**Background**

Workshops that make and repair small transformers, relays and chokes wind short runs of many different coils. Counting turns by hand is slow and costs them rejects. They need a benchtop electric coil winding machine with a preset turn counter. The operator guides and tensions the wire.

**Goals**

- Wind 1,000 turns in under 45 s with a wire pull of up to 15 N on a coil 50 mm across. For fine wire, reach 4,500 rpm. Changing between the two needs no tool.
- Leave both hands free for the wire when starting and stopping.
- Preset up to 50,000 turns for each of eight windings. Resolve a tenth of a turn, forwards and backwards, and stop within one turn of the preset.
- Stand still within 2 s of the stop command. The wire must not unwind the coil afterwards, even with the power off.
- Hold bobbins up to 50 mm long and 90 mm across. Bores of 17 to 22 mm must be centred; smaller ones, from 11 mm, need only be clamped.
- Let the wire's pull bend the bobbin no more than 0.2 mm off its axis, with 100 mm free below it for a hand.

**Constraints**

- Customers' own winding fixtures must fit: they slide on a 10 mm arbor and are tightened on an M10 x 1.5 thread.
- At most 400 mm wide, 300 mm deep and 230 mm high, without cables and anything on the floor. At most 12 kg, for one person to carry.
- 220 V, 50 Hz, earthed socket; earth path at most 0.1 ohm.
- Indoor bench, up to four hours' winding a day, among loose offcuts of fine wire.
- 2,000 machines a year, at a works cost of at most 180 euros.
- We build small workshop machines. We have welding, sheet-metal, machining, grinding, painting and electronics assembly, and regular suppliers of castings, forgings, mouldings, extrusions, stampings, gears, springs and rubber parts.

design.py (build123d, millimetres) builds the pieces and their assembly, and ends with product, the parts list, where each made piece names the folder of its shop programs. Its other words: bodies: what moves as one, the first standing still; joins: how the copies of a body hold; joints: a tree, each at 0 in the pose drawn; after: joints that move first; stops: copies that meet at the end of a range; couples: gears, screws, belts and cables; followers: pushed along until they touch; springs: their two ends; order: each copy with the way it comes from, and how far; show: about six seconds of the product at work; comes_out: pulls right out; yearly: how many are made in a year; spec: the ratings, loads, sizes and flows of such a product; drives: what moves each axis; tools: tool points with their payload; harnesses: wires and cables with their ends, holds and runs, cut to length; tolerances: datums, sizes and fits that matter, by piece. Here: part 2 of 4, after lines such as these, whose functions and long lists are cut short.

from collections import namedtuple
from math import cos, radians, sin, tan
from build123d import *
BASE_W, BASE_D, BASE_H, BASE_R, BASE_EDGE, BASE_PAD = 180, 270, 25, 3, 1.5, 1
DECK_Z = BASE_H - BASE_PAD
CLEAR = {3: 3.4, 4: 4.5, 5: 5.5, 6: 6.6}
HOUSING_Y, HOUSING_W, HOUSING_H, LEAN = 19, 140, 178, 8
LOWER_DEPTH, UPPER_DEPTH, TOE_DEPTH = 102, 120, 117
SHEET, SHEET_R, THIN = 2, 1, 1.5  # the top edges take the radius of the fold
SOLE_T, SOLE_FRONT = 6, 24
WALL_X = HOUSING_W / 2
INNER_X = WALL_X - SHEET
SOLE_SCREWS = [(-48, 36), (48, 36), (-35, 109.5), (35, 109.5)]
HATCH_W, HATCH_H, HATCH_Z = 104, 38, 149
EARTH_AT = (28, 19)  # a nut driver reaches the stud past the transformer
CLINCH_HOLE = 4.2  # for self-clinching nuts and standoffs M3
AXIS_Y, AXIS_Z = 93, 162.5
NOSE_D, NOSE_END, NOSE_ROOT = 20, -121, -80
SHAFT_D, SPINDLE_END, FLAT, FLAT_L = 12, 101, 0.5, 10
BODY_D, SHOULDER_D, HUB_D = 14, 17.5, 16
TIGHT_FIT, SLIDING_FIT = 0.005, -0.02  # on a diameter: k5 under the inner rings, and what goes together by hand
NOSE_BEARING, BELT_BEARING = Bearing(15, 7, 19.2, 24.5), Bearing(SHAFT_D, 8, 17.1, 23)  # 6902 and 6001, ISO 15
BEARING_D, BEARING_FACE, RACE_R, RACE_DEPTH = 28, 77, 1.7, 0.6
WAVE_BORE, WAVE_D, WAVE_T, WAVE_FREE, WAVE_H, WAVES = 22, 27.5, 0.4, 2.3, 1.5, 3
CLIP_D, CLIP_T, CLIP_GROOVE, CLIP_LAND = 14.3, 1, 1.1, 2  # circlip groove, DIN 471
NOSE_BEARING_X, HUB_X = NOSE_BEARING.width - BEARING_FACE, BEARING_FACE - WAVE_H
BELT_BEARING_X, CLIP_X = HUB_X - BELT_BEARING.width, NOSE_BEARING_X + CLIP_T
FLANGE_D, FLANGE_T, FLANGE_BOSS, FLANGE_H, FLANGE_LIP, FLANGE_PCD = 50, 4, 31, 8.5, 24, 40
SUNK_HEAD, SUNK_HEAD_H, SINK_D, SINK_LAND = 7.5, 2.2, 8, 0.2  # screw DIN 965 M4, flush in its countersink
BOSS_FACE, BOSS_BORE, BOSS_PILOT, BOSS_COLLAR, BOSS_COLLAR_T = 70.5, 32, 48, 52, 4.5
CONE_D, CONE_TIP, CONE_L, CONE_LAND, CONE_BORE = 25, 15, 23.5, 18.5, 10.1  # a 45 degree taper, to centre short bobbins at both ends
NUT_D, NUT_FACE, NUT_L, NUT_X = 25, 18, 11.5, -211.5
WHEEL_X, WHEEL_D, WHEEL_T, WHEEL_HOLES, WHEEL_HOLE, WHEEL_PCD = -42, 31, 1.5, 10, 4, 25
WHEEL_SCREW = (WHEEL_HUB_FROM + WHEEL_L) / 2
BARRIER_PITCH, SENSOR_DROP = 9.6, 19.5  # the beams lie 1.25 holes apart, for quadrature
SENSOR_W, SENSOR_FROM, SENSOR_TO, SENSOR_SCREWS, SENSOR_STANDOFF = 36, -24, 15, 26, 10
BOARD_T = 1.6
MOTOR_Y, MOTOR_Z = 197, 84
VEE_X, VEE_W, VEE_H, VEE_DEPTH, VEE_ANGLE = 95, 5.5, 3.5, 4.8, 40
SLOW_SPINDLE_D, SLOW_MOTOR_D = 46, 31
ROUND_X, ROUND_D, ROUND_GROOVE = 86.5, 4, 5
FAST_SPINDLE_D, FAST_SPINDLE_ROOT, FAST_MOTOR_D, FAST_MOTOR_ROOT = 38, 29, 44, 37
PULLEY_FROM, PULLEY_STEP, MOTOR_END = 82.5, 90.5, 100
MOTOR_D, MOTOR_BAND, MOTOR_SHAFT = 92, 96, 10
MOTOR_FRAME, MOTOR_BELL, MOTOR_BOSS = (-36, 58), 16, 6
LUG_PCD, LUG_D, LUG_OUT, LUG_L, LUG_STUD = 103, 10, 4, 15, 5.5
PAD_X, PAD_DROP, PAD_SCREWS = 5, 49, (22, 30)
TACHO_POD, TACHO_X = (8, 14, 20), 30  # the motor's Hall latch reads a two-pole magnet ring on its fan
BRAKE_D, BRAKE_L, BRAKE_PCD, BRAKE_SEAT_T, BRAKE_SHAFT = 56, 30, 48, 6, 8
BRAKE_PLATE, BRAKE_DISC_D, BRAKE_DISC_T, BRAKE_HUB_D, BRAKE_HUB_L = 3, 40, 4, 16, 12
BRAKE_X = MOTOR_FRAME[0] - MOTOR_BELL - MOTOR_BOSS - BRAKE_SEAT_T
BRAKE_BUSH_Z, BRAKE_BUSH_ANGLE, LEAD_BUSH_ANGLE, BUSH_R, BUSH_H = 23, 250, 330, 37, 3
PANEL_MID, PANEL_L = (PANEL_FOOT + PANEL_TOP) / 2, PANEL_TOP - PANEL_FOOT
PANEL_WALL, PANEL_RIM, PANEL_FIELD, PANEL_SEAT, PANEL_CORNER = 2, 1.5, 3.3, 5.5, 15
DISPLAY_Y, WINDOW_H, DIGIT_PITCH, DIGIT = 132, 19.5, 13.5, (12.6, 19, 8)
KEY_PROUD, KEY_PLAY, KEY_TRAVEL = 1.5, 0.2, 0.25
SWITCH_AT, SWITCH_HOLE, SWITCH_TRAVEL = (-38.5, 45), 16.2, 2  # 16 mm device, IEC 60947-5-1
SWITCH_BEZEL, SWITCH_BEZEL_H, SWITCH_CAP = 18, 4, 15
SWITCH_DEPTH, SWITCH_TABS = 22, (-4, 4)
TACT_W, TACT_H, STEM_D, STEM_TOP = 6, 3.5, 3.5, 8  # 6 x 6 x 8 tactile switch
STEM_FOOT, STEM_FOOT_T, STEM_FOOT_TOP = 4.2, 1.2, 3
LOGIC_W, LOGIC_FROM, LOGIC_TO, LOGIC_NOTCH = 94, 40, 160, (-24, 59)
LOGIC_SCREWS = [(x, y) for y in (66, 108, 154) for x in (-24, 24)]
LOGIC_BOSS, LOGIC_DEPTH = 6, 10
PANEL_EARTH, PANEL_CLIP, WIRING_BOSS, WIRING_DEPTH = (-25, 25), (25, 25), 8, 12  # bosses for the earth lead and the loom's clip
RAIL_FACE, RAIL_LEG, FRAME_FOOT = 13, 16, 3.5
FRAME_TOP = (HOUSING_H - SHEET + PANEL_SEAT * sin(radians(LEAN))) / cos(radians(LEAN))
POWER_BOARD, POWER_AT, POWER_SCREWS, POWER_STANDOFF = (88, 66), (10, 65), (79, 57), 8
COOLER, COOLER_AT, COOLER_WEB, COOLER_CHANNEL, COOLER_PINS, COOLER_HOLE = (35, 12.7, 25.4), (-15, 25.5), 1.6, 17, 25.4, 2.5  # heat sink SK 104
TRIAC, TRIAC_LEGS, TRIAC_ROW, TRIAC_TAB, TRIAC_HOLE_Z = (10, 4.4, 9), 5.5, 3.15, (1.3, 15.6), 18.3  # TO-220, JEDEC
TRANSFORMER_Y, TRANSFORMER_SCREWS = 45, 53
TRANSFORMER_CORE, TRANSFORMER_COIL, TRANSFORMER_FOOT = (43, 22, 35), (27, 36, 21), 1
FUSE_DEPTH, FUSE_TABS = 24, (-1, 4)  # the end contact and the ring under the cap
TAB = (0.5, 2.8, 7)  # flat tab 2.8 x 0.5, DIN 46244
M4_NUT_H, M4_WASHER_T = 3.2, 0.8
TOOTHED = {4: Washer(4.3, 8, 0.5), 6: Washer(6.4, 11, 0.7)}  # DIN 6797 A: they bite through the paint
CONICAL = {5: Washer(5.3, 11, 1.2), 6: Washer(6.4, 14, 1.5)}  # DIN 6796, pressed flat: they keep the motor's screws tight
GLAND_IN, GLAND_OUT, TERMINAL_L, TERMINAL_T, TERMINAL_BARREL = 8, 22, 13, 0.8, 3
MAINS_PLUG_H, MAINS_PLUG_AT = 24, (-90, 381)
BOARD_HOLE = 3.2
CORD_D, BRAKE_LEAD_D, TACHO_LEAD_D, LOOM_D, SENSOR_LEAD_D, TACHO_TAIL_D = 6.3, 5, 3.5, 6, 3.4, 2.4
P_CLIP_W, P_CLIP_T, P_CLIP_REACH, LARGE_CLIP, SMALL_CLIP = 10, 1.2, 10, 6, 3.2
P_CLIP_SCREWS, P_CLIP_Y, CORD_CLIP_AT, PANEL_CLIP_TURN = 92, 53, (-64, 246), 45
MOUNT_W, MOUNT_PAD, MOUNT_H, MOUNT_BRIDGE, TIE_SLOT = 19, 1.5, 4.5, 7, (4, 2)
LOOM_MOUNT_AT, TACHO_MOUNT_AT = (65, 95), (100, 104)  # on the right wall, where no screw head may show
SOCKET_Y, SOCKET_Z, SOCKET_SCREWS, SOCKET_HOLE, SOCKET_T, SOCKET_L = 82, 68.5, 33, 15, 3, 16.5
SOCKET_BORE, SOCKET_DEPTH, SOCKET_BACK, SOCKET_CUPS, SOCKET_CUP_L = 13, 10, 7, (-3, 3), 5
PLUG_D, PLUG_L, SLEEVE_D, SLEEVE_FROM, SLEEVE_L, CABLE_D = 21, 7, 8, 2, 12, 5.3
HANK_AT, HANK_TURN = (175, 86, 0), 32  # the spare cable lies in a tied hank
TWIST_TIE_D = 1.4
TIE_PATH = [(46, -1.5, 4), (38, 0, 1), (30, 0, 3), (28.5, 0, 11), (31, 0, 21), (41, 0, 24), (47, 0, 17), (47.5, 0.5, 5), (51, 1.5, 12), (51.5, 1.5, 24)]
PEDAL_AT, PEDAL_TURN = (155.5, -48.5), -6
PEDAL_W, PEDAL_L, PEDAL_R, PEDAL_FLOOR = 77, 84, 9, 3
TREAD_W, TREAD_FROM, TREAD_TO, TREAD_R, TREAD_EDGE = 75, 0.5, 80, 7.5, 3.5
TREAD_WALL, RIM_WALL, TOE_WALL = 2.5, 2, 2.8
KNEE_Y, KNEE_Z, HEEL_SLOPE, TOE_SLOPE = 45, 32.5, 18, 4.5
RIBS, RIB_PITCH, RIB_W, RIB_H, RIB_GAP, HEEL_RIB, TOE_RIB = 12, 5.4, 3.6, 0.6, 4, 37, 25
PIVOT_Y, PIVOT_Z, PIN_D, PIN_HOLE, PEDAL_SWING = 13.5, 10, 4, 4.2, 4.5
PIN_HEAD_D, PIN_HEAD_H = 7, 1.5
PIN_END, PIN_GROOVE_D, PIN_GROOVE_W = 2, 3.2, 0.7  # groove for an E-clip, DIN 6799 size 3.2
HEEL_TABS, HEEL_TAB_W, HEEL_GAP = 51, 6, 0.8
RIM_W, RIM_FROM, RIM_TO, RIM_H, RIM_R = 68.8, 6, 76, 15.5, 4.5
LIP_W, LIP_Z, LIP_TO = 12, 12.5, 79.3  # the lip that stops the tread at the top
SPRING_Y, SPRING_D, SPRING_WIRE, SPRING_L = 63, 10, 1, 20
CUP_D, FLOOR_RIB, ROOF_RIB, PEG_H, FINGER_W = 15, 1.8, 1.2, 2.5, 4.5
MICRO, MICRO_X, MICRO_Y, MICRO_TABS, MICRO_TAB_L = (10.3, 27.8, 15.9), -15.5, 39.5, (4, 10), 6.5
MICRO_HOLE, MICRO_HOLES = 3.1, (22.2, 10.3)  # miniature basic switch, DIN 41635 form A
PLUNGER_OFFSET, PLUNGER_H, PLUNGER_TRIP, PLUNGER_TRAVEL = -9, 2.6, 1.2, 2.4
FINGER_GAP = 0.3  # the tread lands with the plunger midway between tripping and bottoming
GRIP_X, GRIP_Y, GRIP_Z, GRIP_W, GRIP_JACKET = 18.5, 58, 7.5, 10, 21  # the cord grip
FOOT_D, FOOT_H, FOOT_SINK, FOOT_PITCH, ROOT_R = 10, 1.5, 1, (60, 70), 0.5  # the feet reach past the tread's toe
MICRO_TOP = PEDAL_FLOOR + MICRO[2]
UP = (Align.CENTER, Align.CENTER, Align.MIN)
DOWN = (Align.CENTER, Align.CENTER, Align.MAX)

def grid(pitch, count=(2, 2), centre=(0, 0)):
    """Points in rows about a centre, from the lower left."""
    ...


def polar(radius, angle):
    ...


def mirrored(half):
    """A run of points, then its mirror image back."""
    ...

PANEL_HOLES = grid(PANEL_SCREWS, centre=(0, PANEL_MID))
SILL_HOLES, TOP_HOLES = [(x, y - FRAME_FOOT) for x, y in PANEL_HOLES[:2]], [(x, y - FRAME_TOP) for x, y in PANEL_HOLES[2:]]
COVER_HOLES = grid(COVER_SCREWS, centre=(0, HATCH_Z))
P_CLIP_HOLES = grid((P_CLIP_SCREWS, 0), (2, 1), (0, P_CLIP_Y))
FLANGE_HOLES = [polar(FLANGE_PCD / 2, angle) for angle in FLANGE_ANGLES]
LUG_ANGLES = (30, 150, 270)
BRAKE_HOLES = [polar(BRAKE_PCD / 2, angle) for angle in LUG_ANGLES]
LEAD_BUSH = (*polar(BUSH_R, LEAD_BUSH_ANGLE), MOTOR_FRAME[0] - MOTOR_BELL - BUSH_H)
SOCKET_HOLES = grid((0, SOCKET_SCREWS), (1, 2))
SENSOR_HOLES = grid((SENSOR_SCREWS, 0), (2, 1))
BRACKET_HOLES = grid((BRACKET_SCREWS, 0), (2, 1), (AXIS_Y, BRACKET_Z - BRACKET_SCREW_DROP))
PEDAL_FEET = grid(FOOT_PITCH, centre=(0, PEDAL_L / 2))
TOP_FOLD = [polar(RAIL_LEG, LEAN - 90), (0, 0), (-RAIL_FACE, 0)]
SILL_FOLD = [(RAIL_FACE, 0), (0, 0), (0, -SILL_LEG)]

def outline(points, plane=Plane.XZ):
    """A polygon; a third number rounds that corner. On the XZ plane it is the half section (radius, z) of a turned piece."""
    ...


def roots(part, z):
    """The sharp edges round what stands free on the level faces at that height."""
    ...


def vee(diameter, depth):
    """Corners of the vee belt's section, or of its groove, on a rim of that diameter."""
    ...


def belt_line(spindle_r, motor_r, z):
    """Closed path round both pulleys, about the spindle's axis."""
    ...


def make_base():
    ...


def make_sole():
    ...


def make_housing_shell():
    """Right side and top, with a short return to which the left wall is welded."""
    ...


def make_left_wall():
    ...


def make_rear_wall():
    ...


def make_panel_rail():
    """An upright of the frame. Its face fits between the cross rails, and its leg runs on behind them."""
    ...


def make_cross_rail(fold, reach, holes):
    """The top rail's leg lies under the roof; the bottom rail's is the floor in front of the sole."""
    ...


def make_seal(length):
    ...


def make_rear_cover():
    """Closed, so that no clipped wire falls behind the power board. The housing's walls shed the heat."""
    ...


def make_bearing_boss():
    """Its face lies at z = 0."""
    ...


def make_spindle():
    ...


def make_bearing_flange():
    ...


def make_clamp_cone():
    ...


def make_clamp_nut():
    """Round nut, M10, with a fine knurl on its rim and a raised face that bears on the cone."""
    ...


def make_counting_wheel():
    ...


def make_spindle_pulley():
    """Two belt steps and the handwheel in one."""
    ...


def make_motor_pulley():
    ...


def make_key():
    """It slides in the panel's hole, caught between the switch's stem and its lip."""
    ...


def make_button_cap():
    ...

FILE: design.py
def make_logic_board():
    side, (notch_x, notch_y) = LOGIC_W / 2, LOGIC_NOTCH
    with BuildPart() as board:
        extrude(outline([(notch_x, LOGIC_FROM), (side, LOGIC_FROM), (side, LOGIC_TO), (-side, LOGIC_TO), (-side, notch_y), (notch_x, notch_y, 1)], Plane.XY),
                amount=BOARD_T)
        with Locations(*LOGIC_SCREWS):
            Hole(BOARD_HOLE / 2)
    return board.part


def make_power_board():
    with BuildPart() as board:
        Box(*POWER_BOARD, BOARD_T, align=UP)
        with Locations(*grid(POWER_SCREWS)):
            Hole(BOARD_HOLE / 2)
        with Locations(*grid((COOLER_PINS, 0), (2, 1), COOLER_AT)):
            Hole(COOLER_HOLE / 2)
    return board.part


def make_sensor_board():
    with BuildPart() as board:
        extrude(outline(mirrored([(SENSOR_W / 2, SENSOR_FROM), (SENSOR_W / 2, SENSOR_TO)]), Plane.XY), amount=BOARD_T)
        with Locations(*SENSOR_HOLES):
            Hole(BOARD_HOLE / 2)
    return board.part


# ---------------------------------------------------------------- Pedal, bought complete with its lead

def tread_body(inset):
    """The tread's outer form, or, inset by its wall, the room inside it."""
    knee = KNEE_Z - inset
    roof = [(0, 0), (PEDAL_L, 0), (PEDAL_L, knee + (PEDAL_L - KNEE_Y) * tan(radians(TOE_SLOPE))), (KNEE_Y, knee, 30),
            (0, knee - KNEE_Y * tan(radians(HEEL_SLOPE)))]
    with BuildPart() as body:
        with BuildSketch(Plane(origin=(0, (TREAD_FROM + TREAD_TO) / 2, PEDAL_FLOOR))):
            RectangleRounded(TREAD_W - 2 * inset, TREAD_TO - TREAD_FROM - 2 * inset, TREAD_R - inset)
        extrude(amount=KNEE_Z + 5, taper=1)
        extrude(outline(roof, Plane.YZ), amount=TREAD_W, both=True, mode=Mode.INTERSECT)
        fillet([edge for edge in body.edges() if edge.bounding_box().min.Z > PIVOT_Z
                and not (abs(edge.center().X) < 1 and abs(edge.center().Y - KNEE_Y) < 10)], TREAD_EDGE - inset)
    return body.part


def skirt_gap():
    """All that lies under the skirt's edge."""
    def landing(y):  # the skirt's toe end lies flat on the sole when the tread is down
        return PIVOT_Z - (PIVOT_Z - PEDAL_FLOOR) / cos(radians(PEDAL_SWING)) + (y - PIVOT_Y) * tan(radians(PEDAL_SWING))

    heel = PEDAL_FLOOR + HEEL_GAP
    with BuildPart() as gap:
        extrude(outline([(0, 0), (PEDAL_L, 0), (PEDAL_L, landing(PEDAL_L)), (KNEE_Y, landing(KNEE_Y)), (PIVOT_Y, heel), (0, heel)], Plane.YZ),
                amount=PEDAL_W / 2, both=True)
        with Locations((-HEEL_TABS / 2, 0, PEDAL_FLOOR), (HEEL_TABS / 2, 0, PEDAL_FLOOR)):  # two tabs prop the heel edge on the sole
            Box(HEEL_TAB_W, PIVOT_Y, PIVOT_Z, align=UP, mode=Mode.SUBTRACT)
        # The cable's notch
        extrude(outline([(GRIP_X - 4.5, 0), (GRIP_X + 4.5, 0), (GRIP_X + 4, RIM_H + 1, 3), (GRIP_X - 4, RIM_H + 1, 3)], Plane.XZ.offset(-RIM_TO)),
                amount=RIM_TO - PEDAL_L)
    return gap.part


def lip_window():
    return outline(mirrored([(LIP_W / 2 + 1.5, LIP_Z, 1), (LIP_W / 2 + 1.5, RIM_H + 6, 1)]), Plane.XZ.offset(-RIM_TO))


def roof_ribs():
    """Two ribs cross on the spring's peg and run out to the skirt; a finger works the switch."""
    seat = Plane(origin=(0, SPRING_Y, PEDAL_FLOOR + SPRING_L))
    finger = Plane(origin=(MICRO_X + PLUNGER_OFFSET, MICRO_Y, MICRO_TOP + PLUNGER_H + FINGER_GAP))
    with BuildPart() as ribs:
        for plane, span, height, taper in ((seat, 2 * SPRING_Y, KNEE_Z, -0.6), (finger, FINGER_W, KNEE_Z, -0.6), (seat, SPRING_D - 3, -PEG_H, 0.6)):
            for turn in (0, 90):
                with BuildSketch(plane):
                    Rectangle(span, ROOF_RIB, rotation=turn)
                extrude(amount=height, taper=taper)
        add(tread_body(TREAD_WALL / 2), mode=Mode.INTERSECT)
    return ribs.part


def tread_moulding():
    with BuildPart() as tread:
        add(tread_body(0))
        add(tread_body(TREAD_WALL), mode=Mode.SUBTRACT)
        add(roof_ribs())
        fillet(tread.edges(Select.NEW), ROOT_R)
        add(skirt_gap(), mode=Mode.SUBTRACT)
        for slope, length, way in ((HEEL_SLOPE, HEEL_RIB, -1), (TOE_SLOPE, TOE_RIB, 1)):
            with BuildSketch(Location((0, KNEE_Y, KNEE_Z), (slope, 0, 0))):
                with Locations(*grid((RIB_PITCH, 0), (RIBS, 1), (0, way * (RIB_GAP + length / 2)))):
                    SlotOverall(length, RIB_W, rotation=90)
            extrude(amount=RIB_H, taper=25)
        extrude(lip_window(), amount=RIM_TO - PEDAL_L, mode=Mode.SUBTRACT)
    return tread.part


def sole_openings():
    """The window under the stop lip, and the pockets for the feet."""
    with BuildPart() as openings:
        with BuildSketch(Plane(origin=(0, (RIM_TO + LIP_TO) / 2, 0))):
            RectangleRounded(LIP_W + 2, LIP_TO - RIM_TO + 1.4, ROOT_R)
        extrude(amount=LIP_Z, taper=1)
        with Locations(*PEDAL_FEET):
            Cone(FOOT_D / 2 + 1, FOOT_D / 2 + ROOT_R, FOOT_SINK, align=UP)
        fillet(openings.edges().filter_by(GeomType.CIRCLE).filter_by_position(Axis.Z, FOOT_SINK / 2, LIP_Z), ROOT_R)
    return openings.part


def pedal_rooms():
    """The rooms inside the rim. They leave the spring's cup, a rib from it to each side and one to the stop lip."""
    with BuildSketch(Plane.XY.offset(PEDAL_FLOOR)) as plan:
        with Locations((0, RIM_FROM + RIM_WALL)):
            RectangleRounded(RIM_W - 2 * RIM_WALL, RIM_TO - RIM_FROM - RIM_WALL - TOE_WALL, RIM_R - RIM_WALL, align=(Align.CENTER, Align.MIN))
        with Locations((0, SPRING_Y)):
            Circle(CUP_D / 2, mode=Mode.SUBTRACT)
            Rectangle(RIM_W, FLOOR_RIB, mode=Mode.SUBTRACT)
            Rectangle(FLOOR_RIB, RIM_TO - SPRING_Y, align=(Align.CENTER, Align.MIN), mode=Mode.SUBTRACT)
        fillet([corner for corner in plan.vertices() if min(abs(corner.X), abs(corner.Y - SPRING_Y)) < FLOOR_RIB], 2 * ROOT_R)
        with Locations((0, SPRING_Y)):
            Circle(CUP_D / 2 - FLOOR_RIB)
    return plan.sketch


def pedal_base_moulding():
    floor = Plane.XY.offset(PEDAL_FLOOR)
    with BuildPart() as base:
        with BuildSketch():
            with Locations((0, PEDAL_L / 2)):
                RectangleRounded(PEDAL_W, PEDAL_L, PEDAL_R)
        extrude(amount=PEDAL_FLOOR, taper=2)
        with BuildSketch(floor):  # the rim
            with Locations((0, (RIM_FROM + RIM_TO) / 2)):
                RectangleRounded(RIM_W, RIM_TO - RIM_FROM, RIM_R)
        extrude(amount=RIM_H - PEDAL_FLOOR, taper=1)
        fillet(roots(base, PEDAL_FLOOR), ROOT_R)
        extrude(pedal_rooms(), amount=RIM_H - PEDAL_FLOOR, mode=Mode.SUBTRACT)
        draft([wall for wall in base.faces() if abs(wall.normal_at().Z) < 0.001], floor, 1)
        fillet(base.faces().filter_by(Plane.XY).group_by(Axis.Z)[1].filter_by(lambda room: not room.inner_wires()).edges(), ROOT_R)
        # Two cheeks and two pins hold the switch
        with BuildSketch(floor):
            with Locations(*grid((0, MICRO[0] + RIM_WALL), (1, 2), (MICRO_X, MICRO_Y))):
                Rectangle(MICRO[1], RIM_WALL)
        extrude(amount=MICRO[2])
        with BuildSketch(Plane.XZ.offset(-MICRO_Y)):
            with Locations(*grid(MICRO_HOLES, centre=(MICRO_X, PEDAL_FLOOR + MICRO[2] / 2))[::3]):
                Circle(MICRO_HOLE / 2)
        extrude(amount=MICRO[0] / 2, both=True)
        # The stop lip over its moulding window, and the cord grip
        with BuildSketch(Plane(origin=(0, LIP_TO, LIP_Z))):
            Rectangle(LIP_W, LIP_TO - RIM_TO + 1, align=(Align.CENTER, Align.MAX))
        extrude(amount=RIM_H - LIP_Z)
        with BuildSketch(floor):
            with Locations((GRIP_X, GRIP_Y)):
                RectangleRounded(GRIP_W, RIM_TO - GRIP_Y - 1, 1, align=(Align.CENTER, Align.MIN))
        extrude(amount=GRIP_W)
        with BuildSketch(Plane.XZ.offset(-GRIP_Y)):
            with Locations((GRIP_X, GRIP_Z)):
                Circle(CABLE_D / 2)
        extrude(amount=GRIP_Y - RIM_TO, mode=Mode.SUBTRACT)
        add(sole_openings(), mode=Mode.SUBTRACT)
    return base.part


def with_pivot(moulding):
    with BuildPart() as shell:
        add(moulding)
        with Locations(Location((0, PIVOT_Y, PIVOT_Z), (0, 90, 0))):
            Hole(PIN_HOLE / 2)
    return shell.part


def make_pedal_tread():
    return with_pivot(tread_moulding())


def make_pedal_base():
    return with_pivot(pedal_base_moulding())


def make_pedal_pin():
    """A domed head on the right, and a groove for the clip on the left."""
    stem, root, head, side = PIN_D / 2, PIN_GROOVE_D / 2, PIN_HEAD_D / 2, TREAD_W / 2
    with BuildPart() as pin:
        revolve(outline([(0, -side - PIN_END), (stem, -side - PIN_END, 0.3), (stem, -side - PIN_GROOVE_W), (root, -side - PIN_GROOVE_W), (root, -side),
                         (stem, -side), (stem, side), (head, side), (head, side + PIN_HEAD_H, 1.3), (0, side + PIN_HEAD_H)]), Axis.Z)
    return pin.part


def make_pedal_spring():
    return ring(SPRING_D - 2 * SPRING_WIRE, SPRING_D, SPRING_L)


# ---------------------------------------------------------------- Bought units

def make_motor_case():
    """Frame and two end shields, about z; y is up."""
    left, right = MOTOR_FRAME
    frame, band = MOTOR_D / 2, MOTOR_BAND / 2

    def shield(z, way):
        face = z + way * MOTOR_BELL
        return [(frame, z - way * 8), (band, z - way * 8), (band, z, 1.5), (frame - 2, z, 1), (frame - 6, face, 8),
                (18, face, 1), (17, face + way * MOTOR_BOSS, 2), (0, face + way * MOTOR_BOSS)]

    with BuildPart() as case:
        revolve(outline(shield(left, -1)[::-1] + shield(right, 1)), Axis.Z)
        for z, way in ((left, -1), (right, 1)):
            with BuildSketch(Plane.XY.offset(z + way * LUG_OUT)):
                with PolarLocations(LUG_PCD / 2 - LUG_D / 2, 3, LUG_ANGLES[0]):
                    SlotCenterToCenter(LUG_D, LUG_D)
            extrude(amount=-way * LUG_L)
            with BuildSketch(Plane.XY.offset(z + way * LUG_OUT)):
                with PolarLocations(LUG_PCD / 2, 3, LUG_ANGLES[0]):
                    Circle(4 / 2)  # M4 studs
            extrude(amount=way * LUG_STUD)
            with BuildSketch(Plane.XY.offset(z + way * MOTOR_BELL)) as pockets:  # three pockets between spokes
                Circle(32.5)
                Circle(20, mode=Mode.SUBTRACT)
                with PolarLocations(27, 3, LUG_ANGLES[0] + 60):
                    Rectangle(20, 8, mode=Mode.SUBTRACT)
                fillet(pockets.vertices(), 4)
            extrude(amount=-way * 3, taper=30, mode=Mode.SUBTRACT)
            with BuildSketch(Plane.XY.offset(z - way * 4)):  # joint of shield and frame
                Circle(LUG_PCD)
                Circle(band - 0.5, mode=Mode.SUBTRACT)
                with PolarLocations(LUG_PCD / 2, 3, LUG_ANGLES[0]):
                    Circle(4 / 2, mode=Mode.SUBTRACT)
            extrude(amount=-way * 0.5, mode=Mode.SUBTRACT)
        # The motor's fan draws air in at the brush end and blows it out through the back of the frame. The slots end on the gauze behind them
        with BuildSketch(Plane.XY.offset(left - MOTOR_BELL)):
            for middle in LUG_ANGLES:
                with PolarLocations(26, 5, middle - 28, 70):
                    SlotOverall(8, 3)
        extrude(amount=MOTOR_BELL / 2, mode=Mode.SUBTRACT)
        with Locations((0, 0, right - 22)):
            with PolarLocations(frame, 7, -45, 70):
                Box(8, 3, 16, mode=Mode.SUBTRACT)
        # Sensor pod, mounting pad, brush caps, lead bush and the brake's seat
        with BuildSketch(Plane.YZ.offset(-frame)):
            with Locations((0, TACHO_X)):
                RectangleRounded(*TACHO_POD[1:], 2)
        extrude(amount=TACHO_POD[0], both=True)
        with Locations(Location((0, -PAD_DROP, PAD_X), (-90, 0, 0))):
            Box(PAD_SCREWS[1] + 12, PAD_SCREWS[0] + 14, 12, align=UP)
            with Locations(*grid(PAD_SCREWS[::-1])):
                Cylinder(5 / 2, 10, align=UP, mode=Mode.SUBTRACT)
        with Locations(Location((0, 0, left - 8), (0, 90, 0))):
            Cylinder(6, MOTOR_BAND)
            with Locations((0, 0, band), (0, 0, -band)):
                Box(1.5, 12, 3, mode=Mode.SUBTRACT)
        with Locations(LEAD_BUSH):
            Cylinder(4.5, MOTOR_BELL - BUSH_H, align=UP)
        with Locations((0, 0, BRAKE_X)):
            Cylinder(BRAKE_D / 2, BRAKE_SEAT_T, align=UP)
            with Locations(*BRAKE_HOLES):
                Cylinder(3 / 2, BRAKE_SEAT_T, align=UP, mode=Mode.SUBTRACT)  # M3
        Hole(MOTOR_SHAFT / 2 + 0.05)
    return case.part


def make_motor_shaft():
    """Its second end, with a flat, carries the brake's disc."""
    shaft, stub, tip = MOTOR_SHAFT / 2 - 0.005, (BRAKE_SHAFT + SLIDING_FIT) / 2, BRAKE_X - BRAKE_PLATE - BRAKE_HUB_L - 1
    with BuildPart() as output:
        revolve(outline([(0, tip), (stub - 0.5, tip), (stub, tip + 0.5), (stub, BRAKE_X), (shaft, BRAKE_X), (shaft, MOTOR_END),
                         (shaft - 0.8, MOTOR_END + 0.8), (1.8, MOTOR_END + 0.8), (0, MOTOR_END - 2)]), Axis.Z)
        with Locations((MOTOR_SHAFT / 2, 0, ROUND_X)):
            Box(2 * FLAT, MOTOR_SHAFT, FLAT_L, mode=Mode.SUBTRACT)
        with Locations((stub, 0, tip)):
            Box(2 * FLAT, BRAKE_SHAFT, BRAKE_X - tip, align=UP, mode=Mode.SUBTRACT)
    return output.part


def make_motor_brake():
    """Friction plate, armature and magnet, with its seat at z = 0. Its springs clamp the disc whenever the coil is dead."""
    with BuildPart() as brake:
        Cylinder(BRAKE_D / 2, BRAKE_L, align=DOWN)
        chamfer(brake.edges().sort_by(Axis.Z)[0], 0.5)
        Hole(BRAKE_HUB_D / 2 + 1)
        with Locations((0, 0, -BRAKE_PLATE - BRAKE_DISC_T / 2)):
            Cylinder(BRAKE_DISC_D / 2 + 1, BRAKE_DISC_T + 0.1, mode=Mode.SUBTRACT)
        with Locations(*BRAKE_HOLES):
            Hole(CLEAR[3] / 2)
        with Locations(Rot(0, 0, BRAKE_BUSH_ANGLE) * Location((BRAKE_D / 2, 0, -BRAKE_BUSH_Z), (0, 90, 0))):
            Cylinder(3.5, 2 * BUSH_H)
    return brake.part


def make_brake_disc():
    """Lined on both sides. The flat in its bore takes the torque."""
    with BuildPart() as disc:
        with Locations((0, 0, -BRAKE_PLATE)):
            Cylinder(BRAKE_DISC_D / 2, BRAKE_DISC_T, align=DOWN)
            Cylinder(BRAKE_HUB_D / 2, BRAKE_HUB_L, align=DOWN)
        with BuildSketch():
            Circle(BRAKE_SHAFT / 2)
            with Locations((BRAKE_SHAFT / 2, 0)):
                Rectangle(2 * FLAT, BRAKE_SHAFT, mode=Mode.SUBTRACT)
        extrude(amount=-BRAKE_L, mode=Mode.SUBTRACT)
    return disc.part


def make_vee_belt():
    back = belt_line(SLOW_SPINDLE_D / 2, SLOW_MOTOR_D / 2, 0)
    with BuildPart() as belt:
        sweep(outline(vee(0, VEE_H), Plane(back @ 0, x_dir=(back % 0).cross(Vector(0, 0, 1)), z_dir=-(back % 0))), back)
    return belt.part


def make_round_belt():
    path = belt_line((FAST_SPINDLE_ROOT + ROUND_D) / 2, (FAST_MOTOR_ROOT + ROUND_D) / 2, ROUND_X)
    with BuildPart() as belt:
        with BuildSketch(Plane(path @ 0, z_dir=path % 0)):
            Circle(ROUND_D / 2)
        sweep(path=path)
    return belt.part


def make_pedal_socket():
    spigot, bore, floor = SOCKET_HOLE / 2 - 0.25, SOCKET_BORE / 2, SOCKET_L - SOCKET_DEPTH
    with BuildPart() as socket:
        with BuildSketch() as flange:
            Polygon((11.5, 0), (0, 31), (-11.5, 0), (0, -31), align=None)
            fillet(flange.vertices().filter_by_position(Axis.X, -1, 1), 5)
            fillet(flange.vertices().filter_by_position(Axis.Y, -1, 1), 11)
            with Locations(*SOCKET_HOLES):
                Circle(CLEAR[3] / 2, mode=Mode.SUBTRACT)
        extrude(amount=SOCKET_T)
        revolve(outline([(0, -SOCKET_BACK), (spigot, -SOCKET_BACK), (spigot, 0), (10, 0), (10, SOCKET_T), (9, SOCKET_T + 1),
                         (8.75, SOCKET_L), (bore, SOCKET_L), (bore, floor), (0, floor)]), Axis.Z)
        with Locations(*[(0, y, -SOCKET_BACK) for y in SOCKET_CUPS]):  # solder cups
            Cylinder(1, SOCKET_CUP_L, align=DOWN)
    return socket.part


def make_pedal_plug():
    nose, rim, sleeve = SOCKET_BORE / 2, PLUG_D / 2, SLEEVE_D / 2
    with BuildPart() as plug:
        revolve(outline([(0, -SOCKET_DEPTH), (nose, -SOCKET_DEPTH), (nose, 0), (rim, 0, 1), (rim, PLUG_L - 2, 1.5), (sleeve + 2, PLUG_L - 1.5),
                         (sleeve + 1, PLUG_L), (sleeve, PLUG_L), (sleeve, SLEEVE_FROM), (0, SLEEVE_FROM)]), Axis.Z)
    return plug.part


def make_plug_sleeve():
    bore, outside, end = CABLE_D / 2, SLEEVE_D / 2, PLUG_L + SLEEVE_L
    with BuildPart() as sleeve:
        revolve(outline([(bore, SLEEVE_FROM), (outside, SLEEVE_FROM), (outside, PLUG_L), (outside - 0.3, end), (bore, end)]), Axis.Z)
    return sleeve.part


def make_mains_switch():
    with BuildPart() as switch:
        with BuildSketch():
            RectangleRounded(SWITCH_BEZEL, SWITCH_BEZEL, 1)
        extrude(amount=SWITCH_BEZEL_H)
        with Locations((0, 0, 0.5)):
            Box(SWITCH_CAP + 0.2, SWITCH_CAP + 0.2, SWITCH_BEZEL_H, align=UP, mode=Mode.SUBTRACT)
        revolve(outline([(0, 0), (8, 0), (8, -10), (7, -10), (7, -SWITCH_DEPTH), (0, -SWITCH_DEPTH)]), Axis.Z)
        with Locations(*[(x, 0, -SWITCH_DEPTH) for x in SWITCH_TABS]):  # terminals
            Box(*TAB, rotation=(0, 0, 90), align=DOWN)
    return switch.part


def make_mains_button():
    with BuildPart() as button:
        with BuildSketch(Plane.XY.offset(0.5 + SWITCH_TRAVEL)):
            RectangleRounded(SWITCH_CAP, SWITCH_CAP, 1)
        extrude(amount=4.5)
        fillet(button.edges().group_by(Axis.Z)[-1], 0.6)
    return button.part


def make_tact_switch():
    with BuildPart() as switch:
        Box(TACT_W, TACT_W, TACT_H, align=UP)
        with Locations((0, 0, STEM_FOOT_TOP)):
            Cylinder(STEM_D / 2 + 0.03, TACT_H, align=UP, mode=Mode.SUBTRACT)
            Box(STEM_FOOT + 0.06, STEM_FOOT + 0.06, STEM_FOOT_T + KEY_TRAVEL, align=DOWN, mode=Mode.SUBTRACT)
    return switch.part


def make_tact_stem():
    """Its square foot keeps it in the switch's case."""
    with BuildPart() as stem:
        with Locations((0, 0, STEM_FOOT_TOP)):
            Cylinder(STEM_D / 2, STEM_TOP - STEM_FOOT_TOP, align=UP)
            Box(STEM_FOOT, STEM_FOOT, STEM_FOOT_T, align=DOWN)
    return stem.part


def make_digit():
    with BuildPart() as digit:
        Box(*DIGIT, align=UP)
        with BuildSketch(Plane.XY.offset(DIGIT[2])):
            with Locations((-0.9, -6.4), (0, 0), (0.9, 6.4)):
                Rectangle(5, 1.3)
            with Locations((-3.85, -3.2), (2.95, -3.2), (-2.95, 3.2), (3.85, 3.2)):
                Rectangle(1.3, 5, rotation=-8)
        extrude(amount=-0.3, mode=Mode.SUBTRACT)
    return digit.part


def make_light_barrier():
    with BuildPart() as barrier:
        Box(13, 6, 10.5, align=UP)
        with Locations((0, 0, 3)):
            Box(5, 6, 8, align=UP, mode=Mode.SUBTRACT)
    return barrier.part


def make_microswitch():
    with BuildPart() as switch:
        Box(*MICRO, align=UP)
        fillet(switch.edges().filter_by(Axis.X), 2)
        with Locations((0, PLUNGER_OFFSET, MICRO[2])):
            Box(4.3, 2.9, 3 + PLUNGER_TRAVEL, align=DOWN, mode=Mode.SUBTRACT)
        with Locations(*[(0, (MICRO[1] + MICRO_TAB_L) / 2, z) for z in MICRO_TABS]):
            Box(4.8, MICRO_TAB_L, 0.5)
        with BuildSketch(Plane.YZ):
            with Locations(*grid(MICRO_HOLES, centre=(0, MICRO[2] / 2))[::3]):
                Circle(MICRO_HOLE / 2)
        extrude(amount=MICRO[0], both=True, mode=Mode.SUBTRACT)
    return switch.part


def make_plunger():
    with BuildPart() as plunger:
        extrude(outline([(-1.4, -3), (1.4, -3), (1.4, PLUNGER_H, 1.2), (-1.4, PLUNGER_H, 1.2)], Plane.YZ), amount=2.1, both=True)
    return plunger.part


def make_transformer():
    (_, stack, height), (coil_w, coil_d, coil_h) = TRANSFORMER_CORE, TRANSFORMER_COIL
    with BuildPart() as transformer:
        with BuildSketch():
            RectangleRounded(TRANSFORMER_SCREWS + 10, stack, 3)
            with GridLocations(TRANSFORMER_SCREWS, 0, 2, 1):
                Circle(CLEAR[4] / 2, mode=Mode.SUBTRACT)
        extrude(amount=TRANSFORMER_FOOT)
        Box(*TRANSFORMER_CORE, align=UP)
        with BuildSketch(Plane.XZ):
            with Locations((0, height / 2)):
                RectangleRounded(coil_w, coil_h, 3)
        extrude(amount=coil_d / 2, both=True)
    return transformer.part


def make_heat_sink():
    """Extruded, with a channel on each side of its web. It stands on two solder pins."""
    width, depth, height = COOLER
    with BuildPart() as sink:
        with BuildSketch():
            Rectangle(width, COOLER_WEB)
            with GridLocations(COOLER_CHANNEL + COOLER_WEB, 0, 2, 1):
                Rectangle(COOLER_WEB, depth)
            with GridLocations((width + COOLER_CHANNEL) / 2, (depth - 1) / 4, 2, 5):
                Rectangle((width - COOLER_CHANNEL) / 2, 1)
        extrude(amount=height)
        with Locations(Location((0, 0, TRIAC_HOLE_Z), (90, 0, 0))):
            Hole(CLEAR[3] / 2)
    return sink.part

def make_triac():
    """The back of its insulated tab lies at y = 0."""
    on_sink = (Align.CENTER, Align.MAX, Align.MIN)
    with BuildPart() as triac:
        with Locations((0, 0, TRIAC_LEGS)):
            Box(*TRIAC, align=on_sink)
            Box(TRIAC[0], *TRIAC_TAB, align=on_sink)
        with Locations(*grid((2.54, 0), (3, 1), (0, -TRIAC_ROW))):
            Box(0.8, 0.5, TRIAC_LEGS, align=UP)
        with Locations(Location((0, 0, TRIAC_HOLE_Z), (90, 0, 0))):
            Hole(3.7 / 2)
    return triac.part


def make_fuse_holder():
    with BuildPart() as holder:
        revolve(outline([(0, 10), (6, 10, 1), (6, 3), (7.5, 3), (7.5, 0), (6, 0), (6, -9), (5, -9), (5, -FUSE_DEPTH), (0, -FUSE_DEPTH)]), Axis.Z)
        with Locations(*[(x, 0, -FUSE_DEPTH) for x in FUSE_TABS]):  # terminals
            Box(*TAB, align=DOWN)
        with Locations((0, 0, 10)):
            Box(8, 1.2, 2, mode=Mode.SUBTRACT)
    return holder.part


def make_ring_terminal(bore):
    with BuildPart() as terminal:
        with BuildSketch():
            Circle(bore * 0.9)
            Rectangle(TERMINAL_L, TERMINAL_BARREL, align=(Align.MIN, Align.CENTER))
            Circle(bore / 2, mode=Mode.SUBTRACT)
        extrude(amount=TERMINAL_T)
        with Locations((TERMINAL_L - 2.5, 0, 0)):
            Box(5, TERMINAL_BARREL, TERMINAL_BARREL, align=UP)
    return terminal.part


def make_tie_mount():
    """Self-adhesive. The bundle runs along its y, and the tie passes under its bridge."""
    with BuildPart() as mount:
        with BuildSketch():
            RectangleRounded(MOUNT_W, MOUNT_W, 2)
        extrude(amount=MOUNT_PAD)
        Box(TIE_SLOT[0], MOUNT_BRIDGE, MOUNT_H, align=UP)
        with Locations((0, 0, MOUNT_PAD)):
            Box(MOUNT_W, *TIE_SLOT, align=UP, mode=Mode.SUBTRACT)
    return mount.part


def make_p_clip(bore):
    """As screwed shut. The screw stands at the origin, and the cores run along y."""
    with BuildPart() as clip:
        with BuildSketch(Plane.XZ):
            with Locations((-P_CLIP_REACH, 0)):
                Rectangle(P_CLIP_REACH + P_CLIP_W / 2, 2 * P_CLIP_T, align=Align.MIN)
            with Locations((-P_CLIP_REACH, bore / 2 + P_CLIP_T)):
                Circle(bore / 2 + P_CLIP_T)
                Circle(bore / 2, mode=Mode.SUBTRACT)
        extrude(amount=P_CLIP_W / 2, both=True)
        Hole(CLEAR[4] / 2)
    return clip.part


def make_twist_tie():
    with BuildPart() as tie:
        with BuildLine() as path:
            Spline(*TIE_PATH)
        with BuildSketch(Plane(path.line @ 0, z_dir=path.line % 0)):
            Circle(TWIST_TIE_D / 2)
        sweep()
    return tie.part


def make_mains_plug():
    """Moulded plug with three flat pins; the cord enters at the origin."""
    with BuildPart() as plug:
        extrude(outline([(-5, 0), (5, 0), (6, 16), (17, 28, 5), (17, 40, 1), (-17, 40, 1), (-17, 28, 5), (-6, 16)], Plane.XY), amount=MAINS_PLUG_H / 2, both=True)
        extrude(outline([(0, -5), (16, -6), (26, -MAINS_PLUG_H / 2), (40, -MAINS_PLUG_H / 2), (40, MAINS_PLUG_H / 2), (26, MAINS_PLUG_H / 2), (16, 6), (0, 5)],
                        Plane.YZ), amount=17, both=True, mode=Mode.INTERSECT)
        with BuildSketch(Plane.XZ.offset(-40)):
            with Locations(Location((0, 7)), Location((-6.9, -7), -30), Location((6.9, -7), 30)):
                Rectangle(1.5, 6.3)
        extrude(amount=-18)
    return plug.part


# ---------------------------------------------------------------- Standard parts

def ring(bore, outside, height):
    with BuildPart() as part:
        Cylinder(outside / 2, height, align=UP)
        Hole(bore / 2)
    return part.part


def make_inner_ring(bearing):
    bore, face, width = bearing.bore / 2, bearing.inner / 2, bearing.width
    with BuildPart() as part:
        revolve(outline([(bore, 0, 0.3), (face, 0), (face, width), (bore, width, 0.3)]), Axis.Z)
        with Locations((0, 0, width / 2)):
            Torus(face + RACE_R - RACE_DEPTH, RACE_R, mode=Mode.SUBTRACT)
    return part.part


def make_outer_ring(bearing):
    shield, face, rim, width = bearing.inner / 2 + 0.05, bearing.outer / 2, BEARING_D / 2, bearing.width
    with BuildPart() as part:
        revolve(outline([(shield, 0.3), (face, 0.3), (face, 0), (rim, 0, 0.3), (rim, width, 0.3), (face, width), (face, width - 0.3),
                         (shield, width - 0.3)]), Axis.Z)
        with Locations((0, 0, width / 2)):  # the row of balls, which runs in the inner ring's groove
            Torus(shield + RACE_R - RACE_DEPTH, RACE_R)
    return part.part


def make_wave_washer():
    """As fitted."""
    middle, rise = (WAVE_BORE + WAVE_D) / 4, (WAVE_H - WAVE_T) / 2
    with BuildPart() as washer:
        with BuildLine() as wave:
            Spline(*[(*polar(middle, angle), WAVE_H / 2 + rise * cos(radians(WAVES * angle))) for angle in range(0, 360, 10)], periodic=True)
        with BuildSketch(Plane.XZ):
            with Locations((middle, WAVE_H / 2 + rise)):
                Rectangle((WAVE_D - WAVE_BORE) / 2, WAVE_T)
        sweep(path=wave.line, binormal=Pos(0, 0, WAVE_H) * wave.wire())
    return washer.part


def make_circlip():
    with BuildPart() as clip:
        with BuildSketch():
            with Locations((-0.4, 0)):
                Circle(CLIP_D / 2 + 1.7)
            with Locations(*grid((0, 4), (1, 2), (CLIP_D / 2 + 1.2, 0))):
                Circle(1.6)
                Circle(0.8, mode=Mode.SUBTRACT)
            Circle(CLIP_D / 2, mode=Mode.SUBTRACT)
            Rectangle(CLIP_D, 1, align=(Align.MIN, Align.CENTER), mode=Mode.SUBTRACT)
        extrude(amount=CLIP_T)
    return clip.part


def make_e_clip():
    with BuildPart() as clip:
        with BuildSketch():
            Circle(3.5)
            Circle(1.6, mode=Mode.SUBTRACT)
            Rectangle(4, 2.7, align=(Align.MIN, Align.CENTER), mode=Mode.SUBTRACT)
        extrude(amount=0.6)
    return clip.part


def shank(d, length):
    return [(0, -length), (0.38 * d, -length), (d / 2, 0.12 * d - length)]


def cross_recess(d, z):
    with BuildSketch(Plane.XY.offset(z)) as cross:
        Rectangle(d, d / 4)
        Rectangle(d / 4, d)
    return cross.sketch


def make_pan_screw(d, length):
    head, height = {3: (5.6, 2.4), 4: (8, 3.1), 5: (9.5, 3.7)}[d]
    with BuildPart() as screw:
        revolve(outline([*shank(d, length), (d / 2, 0), (head / 2, 0), (head / 2, height, 0.55 * height), (0, height)]), Axis.Z)
        extrude(cross_recess(d, height), amount=-0.6 * height, mode=Mode.SUBTRACT)
    return screw.part


def make_sunk_screw(d, length):
    with BuildPart() as screw:
        revolve(outline([*shank(d, length), (d / 2, -SUNK_HEAD_H), (SUNK_HEAD / 2, (SUNK_HEAD - d) / 2 - SUNK_HEAD_H), (SUNK_HEAD / 2, 0),
                         (0, 0)]), Axis.Z)
        extrude(cross_recess(d, 0), amount=-1.4, mode=Mode.SUBTRACT)
    return screw.part


def make_slotted_screw(d, length):
    with BuildPart() as screw:
        revolve(outline([*shank(d, length), (d / 2, 0), (3.5, 0), (3.5, 2.6, 1.8), (0, 2.6)]), Axis.Z)
        with Locations((0, 0, 2.6)):
            Box(7, 1.2, 2.4, mode=Mode.SUBTRACT)
    return screw.part


def make_cap_screw(d, length):
    head, key = {3: (5.5, 2.5), 4: (7, 3), 6: (10, 5)}[d]
    with BuildPart() as screw:
        revolve(outline([*shank(d, length), (d / 2, 0), (head / 2, 0), (head / 2, 0.9 * d), (0.45 * head, d), (0, d)]), Axis.Z)
        with BuildSketch(Plane.XY.offset(d)):
            RegularPolygon(key / 2, 6, major_radius=False)
        extrude(amount=-0.55 * d, mode=Mode.SUBTRACT)
    return screw.part


def make_set_screw(length):
    with BuildPart() as screw:
        revolve(outline([*shank(4, length), (2, 0), (0, 0)]), Axis.Z)
        with BuildSketch():
            RegularPolygon(1, 6, major_radius=False)
        extrude(amount=-0.39 * length, mode=Mode.SUBTRACT)
    return screw.part


def make_nut(d, flats, height):
    with BuildPart() as nut:
        with BuildSketch():
            RegularPolygon(flats / 2, 6, major_radius=False)
        extrude(amount=height)
        revolve(outline([(d / 2, 0), (0.48 * flats, 0), (0.6 * flats, 0.18 * height), (0.6 * flats, 0.82 * height), (0.48 * flats, height),
                         (d / 2, height)]), Axis.Z, mode=Mode.INTERSECT)
    return nut.part


def make_weld_nut():
    """Square, DIN 928 M4."""
    with BuildPart() as nut:
        Box(7, 7, 3.5, align=UP)
        chamfer(nut.edges().filter_by(Axis.Z), 0.6)
        Hole(4 / 2)
    return nut.part


def make_clinch_nut():
    with BuildPart() as nut:
        Cylinder(6.3 / 2, 1.5, align=UP)
        Cylinder(CLINCH_HOLE / 2, 0.9, align=DOWN)
        Hole(3 / 2)
    return nut.part


def make_hex_screw(d, length, flats, head):
    with BuildPart() as bolt:
        add(make_nut(0, flats, head))
        revolve(outline([*shank(d, length), (d / 2, 0), (0, 0)]), Axis.Z)
    return bolt.part


def make_toothed_washer(size):
    with BuildPart() as washer:
        add(ring(*size))
        with PolarLocations(size.outside / 2, 8):
            Box(2, 1.2, size.t, align=UP, mode=Mode.SUBTRACT)
    return washer.part


def make_rubber_foot():
    with BuildPart() as foot:
        Cone(0.42 * FOOT_D, FOOT_D / 2, FOOT_H, align=DOWN)
    return foot.part


def make_gland(lead):
    """As closed on a lead of that diameter."""
    with BuildPart() as gland:
        with BuildSketch():
            RegularPolygon(7.5, 6, major_radius=False)
        extrude(amount=3.5)
        revolve(outline([(0, -GLAND_IN), (6, -GLAND_IN), (6, 5.5), (8.35, 5.5), (8.35, 16), (6, GLAND_OUT), (0, GLAND_OUT)]), Axis.Z)
        Hole(lead / 2)
    return gland.part


# ---------------------------------------------------------------- Places

RIGHT, LEFT, REAR, FRONT, ABOVE, BELOW = (1, 0, 0), (-1, 0, 0), (0, 1, 0), (0, -1, 0), (0, 0, 1), (0, 0, -1)


def frame(origin, z, x=RIGHT):
    return Location(Plane(origin, x_dir=x, z_dir=z))


OVER = Rot(180, 0, 0)
HOUSING = Pos(0, HOUSING_Y, BASE_H)
PANEL = HOUSING * Rot(90 - LEAN, 0, 0)
RAILS = PANEL * Pos(0, 0, -PANEL_SEAT)
LOGIC = PANEL * Pos(0, 0, -LOGIC_DEPTH)
LOGIC_BACK = LOGIC * Pos(0, 0, -BOARD_T)
SPINDLE = frame((0, AXIS_Y, AXIS_Z), RIGHT, REAR)
SPINDLE_LEFT = frame((0, AXIS_Y, AXIS_Z), LEFT, FRONT)
SIDES = (SPINDLE_LEFT, SPINDLE)
MOTOR = frame((0, MOTOR_Y, MOTOR_Z), RIGHT, REAR)
BRAKE = MOTOR * Pos(0, 0, BRAKE_X)
SOCKET = frame((WALL_X, SOCKET_Y, SOCKET_Z), RIGHT, REAR)
SENSOR = Pos(WHEEL_X, AXIS_Y, AXIS_Z - SENSOR_DROP)
TRANSFORMER = HOUSING * Pos(0, TRANSFORMER_Y, SOLE_T)
PEDAL = Pos(*PEDAL_AT, FOOT_H - FOOT_SINK) * Rot(0, 0, PEDAL_TURN)
PIVOT = PEDAL * frame((0, PIVOT_Y, PIVOT_Z), RIGHT, REAR)
MICROSWITCH = PEDAL * Location((MICRO_X, MICRO_Y, PEDAL_FLOOR), (0, 0, -90))
PLUNGER = MICROSWITCH * Pos(0, PLUNGER_OFFSET, MICRO[2])
GRIP = PEDAL * Pos(GRIP_X, RIM_TO - TOE_WALL, GRIP_Z)
PLUG_EXIT = SOCKET * Pos(0, 0, SOCKET_L + PLUG_L + SLEEVE_L)
HANK = Pos(HANK_AT) * Rot(0, 0, HANK_TURN)
MAINS_PLUG = frame((*MAINS_PLUG_AT, MAINS_PLUG_H / 2), ABOVE, FRONT)


def behind(x, z, depth=LOWER_DEPTH):
    """On the rear wall's outer face, looking outward."""
    return HOUSING * frame((x, depth, z), REAR)


def within(x, z, inset):
    """Inset from the rear wall's outer face, looking inward."""
    return HOUSING * frame((x, LOWER_DEPTH - inset, z), FRONT)


def on_flat(axis, x, shaft, length):
    return axis * Location((shaft / 2 - FLAT + length, 0, x), (0, 90, 0))


POWER = within(*POWER_AT, POWER_STANDOFF)
HEAT_SINK = POWER * Pos(*COOLER_AT, BOARD_T)
# The first nut locks the earth stud to bare metal. The cord's terminal follows under a nut of its own, then those of motor and panel
CORD_SEAT = SHEET + TOOTHED[4].t + M4_NUT_H
BOND_SEAT = CORD_SEAT + TERMINAL_T + TOOTHED[4].t + M4_NUT_H
EARTH_RINGS = [within(*EARTH_AT, z) * Rot(0, 0, turn) for z, turn in ((CORD_SEAT, 200), (BOND_SEAT, 165), (BOND_SEAT + TERMINAL_T, 195))]
PANEL_RING = PANEL * Pos(*PANEL_EARTH, -WIRING_DEPTH) * OVER * Rot(0, 0, 180)
EARTH_WASHERS = [*[within(*EARTH_AT, z) for z in (SHEET, CORD_SEAT + TERMINAL_T, BOND_SEAT + 2 * TERMINAL_T)], PANEL_RING * Pos(0, 0, TERMINAL_T)]
EARTH_NUTS = [washer * Pos(0, 0, TOOTHED[4].t) for washer in EARTH_WASHERS[:3]]
WELD_NUTS = [*[RAILS * Pos(x, y, -SHEET) * OVER for x, y in PANEL_HOLES],
             *[behind(x, z, UPPER_DEPTH - SHEET) * OVER for x, z in COVER_HOLES]]
CLINCH_NUTS = [*[SOCKET * Pos(x, y, -SHEET) * OVER for x, y in SOCKET_HOLES], *[frame((THIN - INNER_X, y, z), RIGHT, REAR) for y, z in BRACKET_HOLES]]
PAD_SEATS = [Pos(x, y, MOTOR_Z - PAD_DROP - SHEET) * OVER for x, y in grid(PAD_SCREWS, centre=(PAD_X, MOTOR_Y))]
MOTOR_LUGS = [MOTOR * Pos(*polar(LUG_PCD / 2, angle), z) * turn
              for z, turn in ((MOTOR_FRAME[1] + LUG_OUT, Rot(0, 0, 0)), (MOTOR_FRAME[0] - LUG_OUT, OVER)) for angle in LUG_ANGLES]
SWITCH_CLIP, SECONDARY_CLIP = (HOUSING * Pos(x, y, SOLE_T) for x, y in P_CLIP_HOLES)
CORD_CLIP = Pos(*CORD_CLIP_AT, DECK_Z) * Rot(0, 0, 180)
LOOM_CLIP = PANEL * Pos(*PANEL_CLIP, -WIRING_DEPTH) * Rot(0, 0, 180 + PANEL_CLIP_TURN) * OVER
P_CLIPS = [SWITCH_CLIP, CORD_CLIP, LOOM_CLIP, SECONDARY_CLIP]
TIE_MOUNTS = [frame((INNER_X, *at), LEFT, REAR) for at in (LOOM_MOUNT_AT, TACHO_MOUNT_AT)]

if __name__ == "__main__":
    rail, boss, flange, cone = make_panel_rail(), make_bearing_boss(), make_bearing_flange(), make_clamp_cone()
    key, cap, tact, stem, digit = make_key(), make_button_cap(), make_tact_switch(), make_tact_stem(), make_digit()
    barrier, tie_mount, brake_screw, clip_screw = make_light_barrier(), make_tie_mount(), make_cap_screw(3, 35), make_cap_screw(4, 8)
    gland, port_nut, earth_ring, m4_nut = make_gland(CORD_D), make_nut(12, 15, 4), make_ring_terminal(4.3), make_nut(4, 7, M4_NUT_H)
    sole_screw, transformer_screw, motor_bolt = make_cap_screw(6, 16), make_cap_screw(4, 6), make_hex_screw(6, 12, 10, 4)
    flange_screw, panel_screw, pulley_screw = make_sunk_screw(4, 10), make_slotted_screw(4, 10), make_set_screw(8)
    m3x6, m3x8, m4x8, m5x10 = (make_pan_screw(*size) for size in ((3, 6), (3, 8), (4, 8), (5, 10)))
    m4_washer, m5_conical, m6_conical = ring(4.3, 9, M4_WASHER_T), ring(*CONICAL[5]), ring(*CONICAL[6])
    m4_toothed, m6_toothed, weld_nut, clinch_nut = make_toothed_washer(TOOTHED[4]), make_toothed_washer(TOOTHED[6]), make_weld_nut(), make_clinch_nut()
    power_standoff, sensor_standoff = (ring(3, CLINCH_HOLE, h) for h in (POWER_STANDOFF, SENSOR_STANDOFF))
    rubber_foot, large_clip = make_rubber_foot(), make_p_clip(LARGE_CLIP)
    cross_seal, side_seal = (make_seal(side - 2 * PANEL_CORNER) for side in (HOUSING_W, PANEL_L))
    assembly = Compound(children=[
        Location() * make_base(),  # Base-1
        HOUSING * make_sole(),  # Sole-1
        HOUSING * make_housing_shell(),  # Housing shell-1
        HOUSING * Pos(-WALL_X, 0, 0) * make_left_wall(),  # Left wall-1
        HOUSING * make_rear_wall(),  # Rear wall-1
        *[RAILS * Pos(0, (FRAME_FOOT + FRAME_TOP) / 2) * Rot(0, 0, turn) * Pos(INNER_X, 0) * rail for turn in (180, 0)],  # Panel rail
        RAILS * Pos(0, FRAME_FOOT) * make_cross_rail(SILL_FOLD, INNER_X, SILL_HOLES),  # Bottom rail-1
        RAILS * Pos(0, FRAME_TOP) * make_cross_rail(TOP_FOLD, INNER_X - SHEET_R, TOP_HOLES),  # Top rail-1
        *[RAILS * Pos(0, y) * cross_seal for _, y in PANEL_HOLES[::2]],  # Cross seal
        *[RAILS * Pos(x, PANEL_MID) * Rot(0, 0, 90) * side_seal for x, _ in PANEL_HOLES[:2]],  # Side seal
        *[side * Pos(0, 0, BOSS_FACE) * boss for side in SIDES],  # Bearing boss
        *[place * weld_nut for place in WELD_NUTS],  # Weld nut
        *[place * clinch_nut for place in CLINCH_NUTS],  # Clinch nut
        *[HOUSING * Pos(x, y, SOLE_T) * m6_toothed for x, y in SOLE_SCREWS],  # Housing washer
        *[HOUSING * Pos(x, y, SOLE_T + TOOTHED[6].t) * sole_screw for x, y in SOLE_SCREWS],  # Housing screw
        behind(0, HATCH_Z, UPPER_DEPTH) * make_rear_cover(),  # Rear cover-1
        *[behind(x, z, UPPER_DEPTH + THIN) * m4_toothed for x, z in COVER_HOLES],  # Cover washer
        *[behind(x, z, UPPER_DEPTH + THIN + TOOTHED[4].t) * m4x8 for x, z in COVER_HOLES],  # Cover screw

        SPINDLE * make_spindle(),  # Spindle-1
        *[side * Pos(0, 0, BOSS_FACE) * flange for side in SIDES],  # Bearing flange
        *[side * Pos(x, y, BOSS_FACE + FLANGE_T) * flange_screw for side in SIDES for x, y in FLANGE_HOLES],  # Flange screw
        SPINDLE * Pos(0, 0, -BEARING_FACE) * make_outer_ring(NOSE_BEARING),  # Nose bearing outer ring-1
        SPINDLE * Pos(0, 0, -BEARING_FACE) * make_inner_ring(NOSE_BEARING),  # Nose bearing inner ring-1
        SPINDLE * Pos(0, 0, NOSE_BEARING_X) * make_circlip(),  # Circlip-1
        SPINDLE * Pos(0, 0, BELT_BEARING_X) * make_outer_ring(BELT_BEARING),  # Bearing outer ring-1
        SPINDLE * Pos(0, 0, BELT_BEARING_X) * make_inner_ring(BELT_BEARING),  # Bearing inner ring-1
        SPINDLE * Pos(0, 0, HUB_X) * make_wave_washer(),  # Wave washer-1
        SPINDLE * Pos(0, 0, WHEEL_X) * make_counting_wheel(),  # Counting wheel-1
        on_flat(SPINDLE, WHEEL_X + WHEEL_SCREW, BODY_D, 5) * make_set_screw(5),  # Wheel set screw-1
        *[SPINDLE * Pos(0, 0, NOSE_END - CONE_L) * Rot(turn, 0, 0) * cone for turn in (0, 180)],  # Clamp cone
        SPINDLE * Pos(0, 0, NUT_X) * OVER * make_clamp_nut(),  # Clamp nut-1

        SPINDLE * make_spindle_pulley(),  # Spindle pulley-1
        MOTOR * make_motor_pulley(),  # Motor pulley-1
        on_flat(SPINDLE, ROUND_X, SHAFT_D, 8) * pulley_screw,  # Pulley set screw-1
        on_flat(MOTOR, ROUND_X, MOTOR_SHAFT, 8) * pulley_screw,  # Pulley set screw-2
        SPINDLE * make_vee_belt(),  # Vee belt-1
        SPINDLE * make_round_belt(),  # Round belt-1
        MOTOR * make_motor_case(),  # Motor case-1
        MOTOR * make_motor_shaft(),  # Motor shaft-1
        BRAKE * make_motor_brake(),  # Motor brake-1
        BRAKE * make_brake_disc(),  # Brake disc-1
        *[BRAKE * Pos(x, y, -BRAKE_L) * OVER * brake_screw for x, y in BRAKE_HOLES],  # Brake screw
        *[lug * m4_washer for lug in MOTOR_LUGS],  # Shield washer
        *[lug * Pos(0, 0, M4_WASHER_T) * m4_nut for lug in MOTOR_LUGS],  # Shield nut
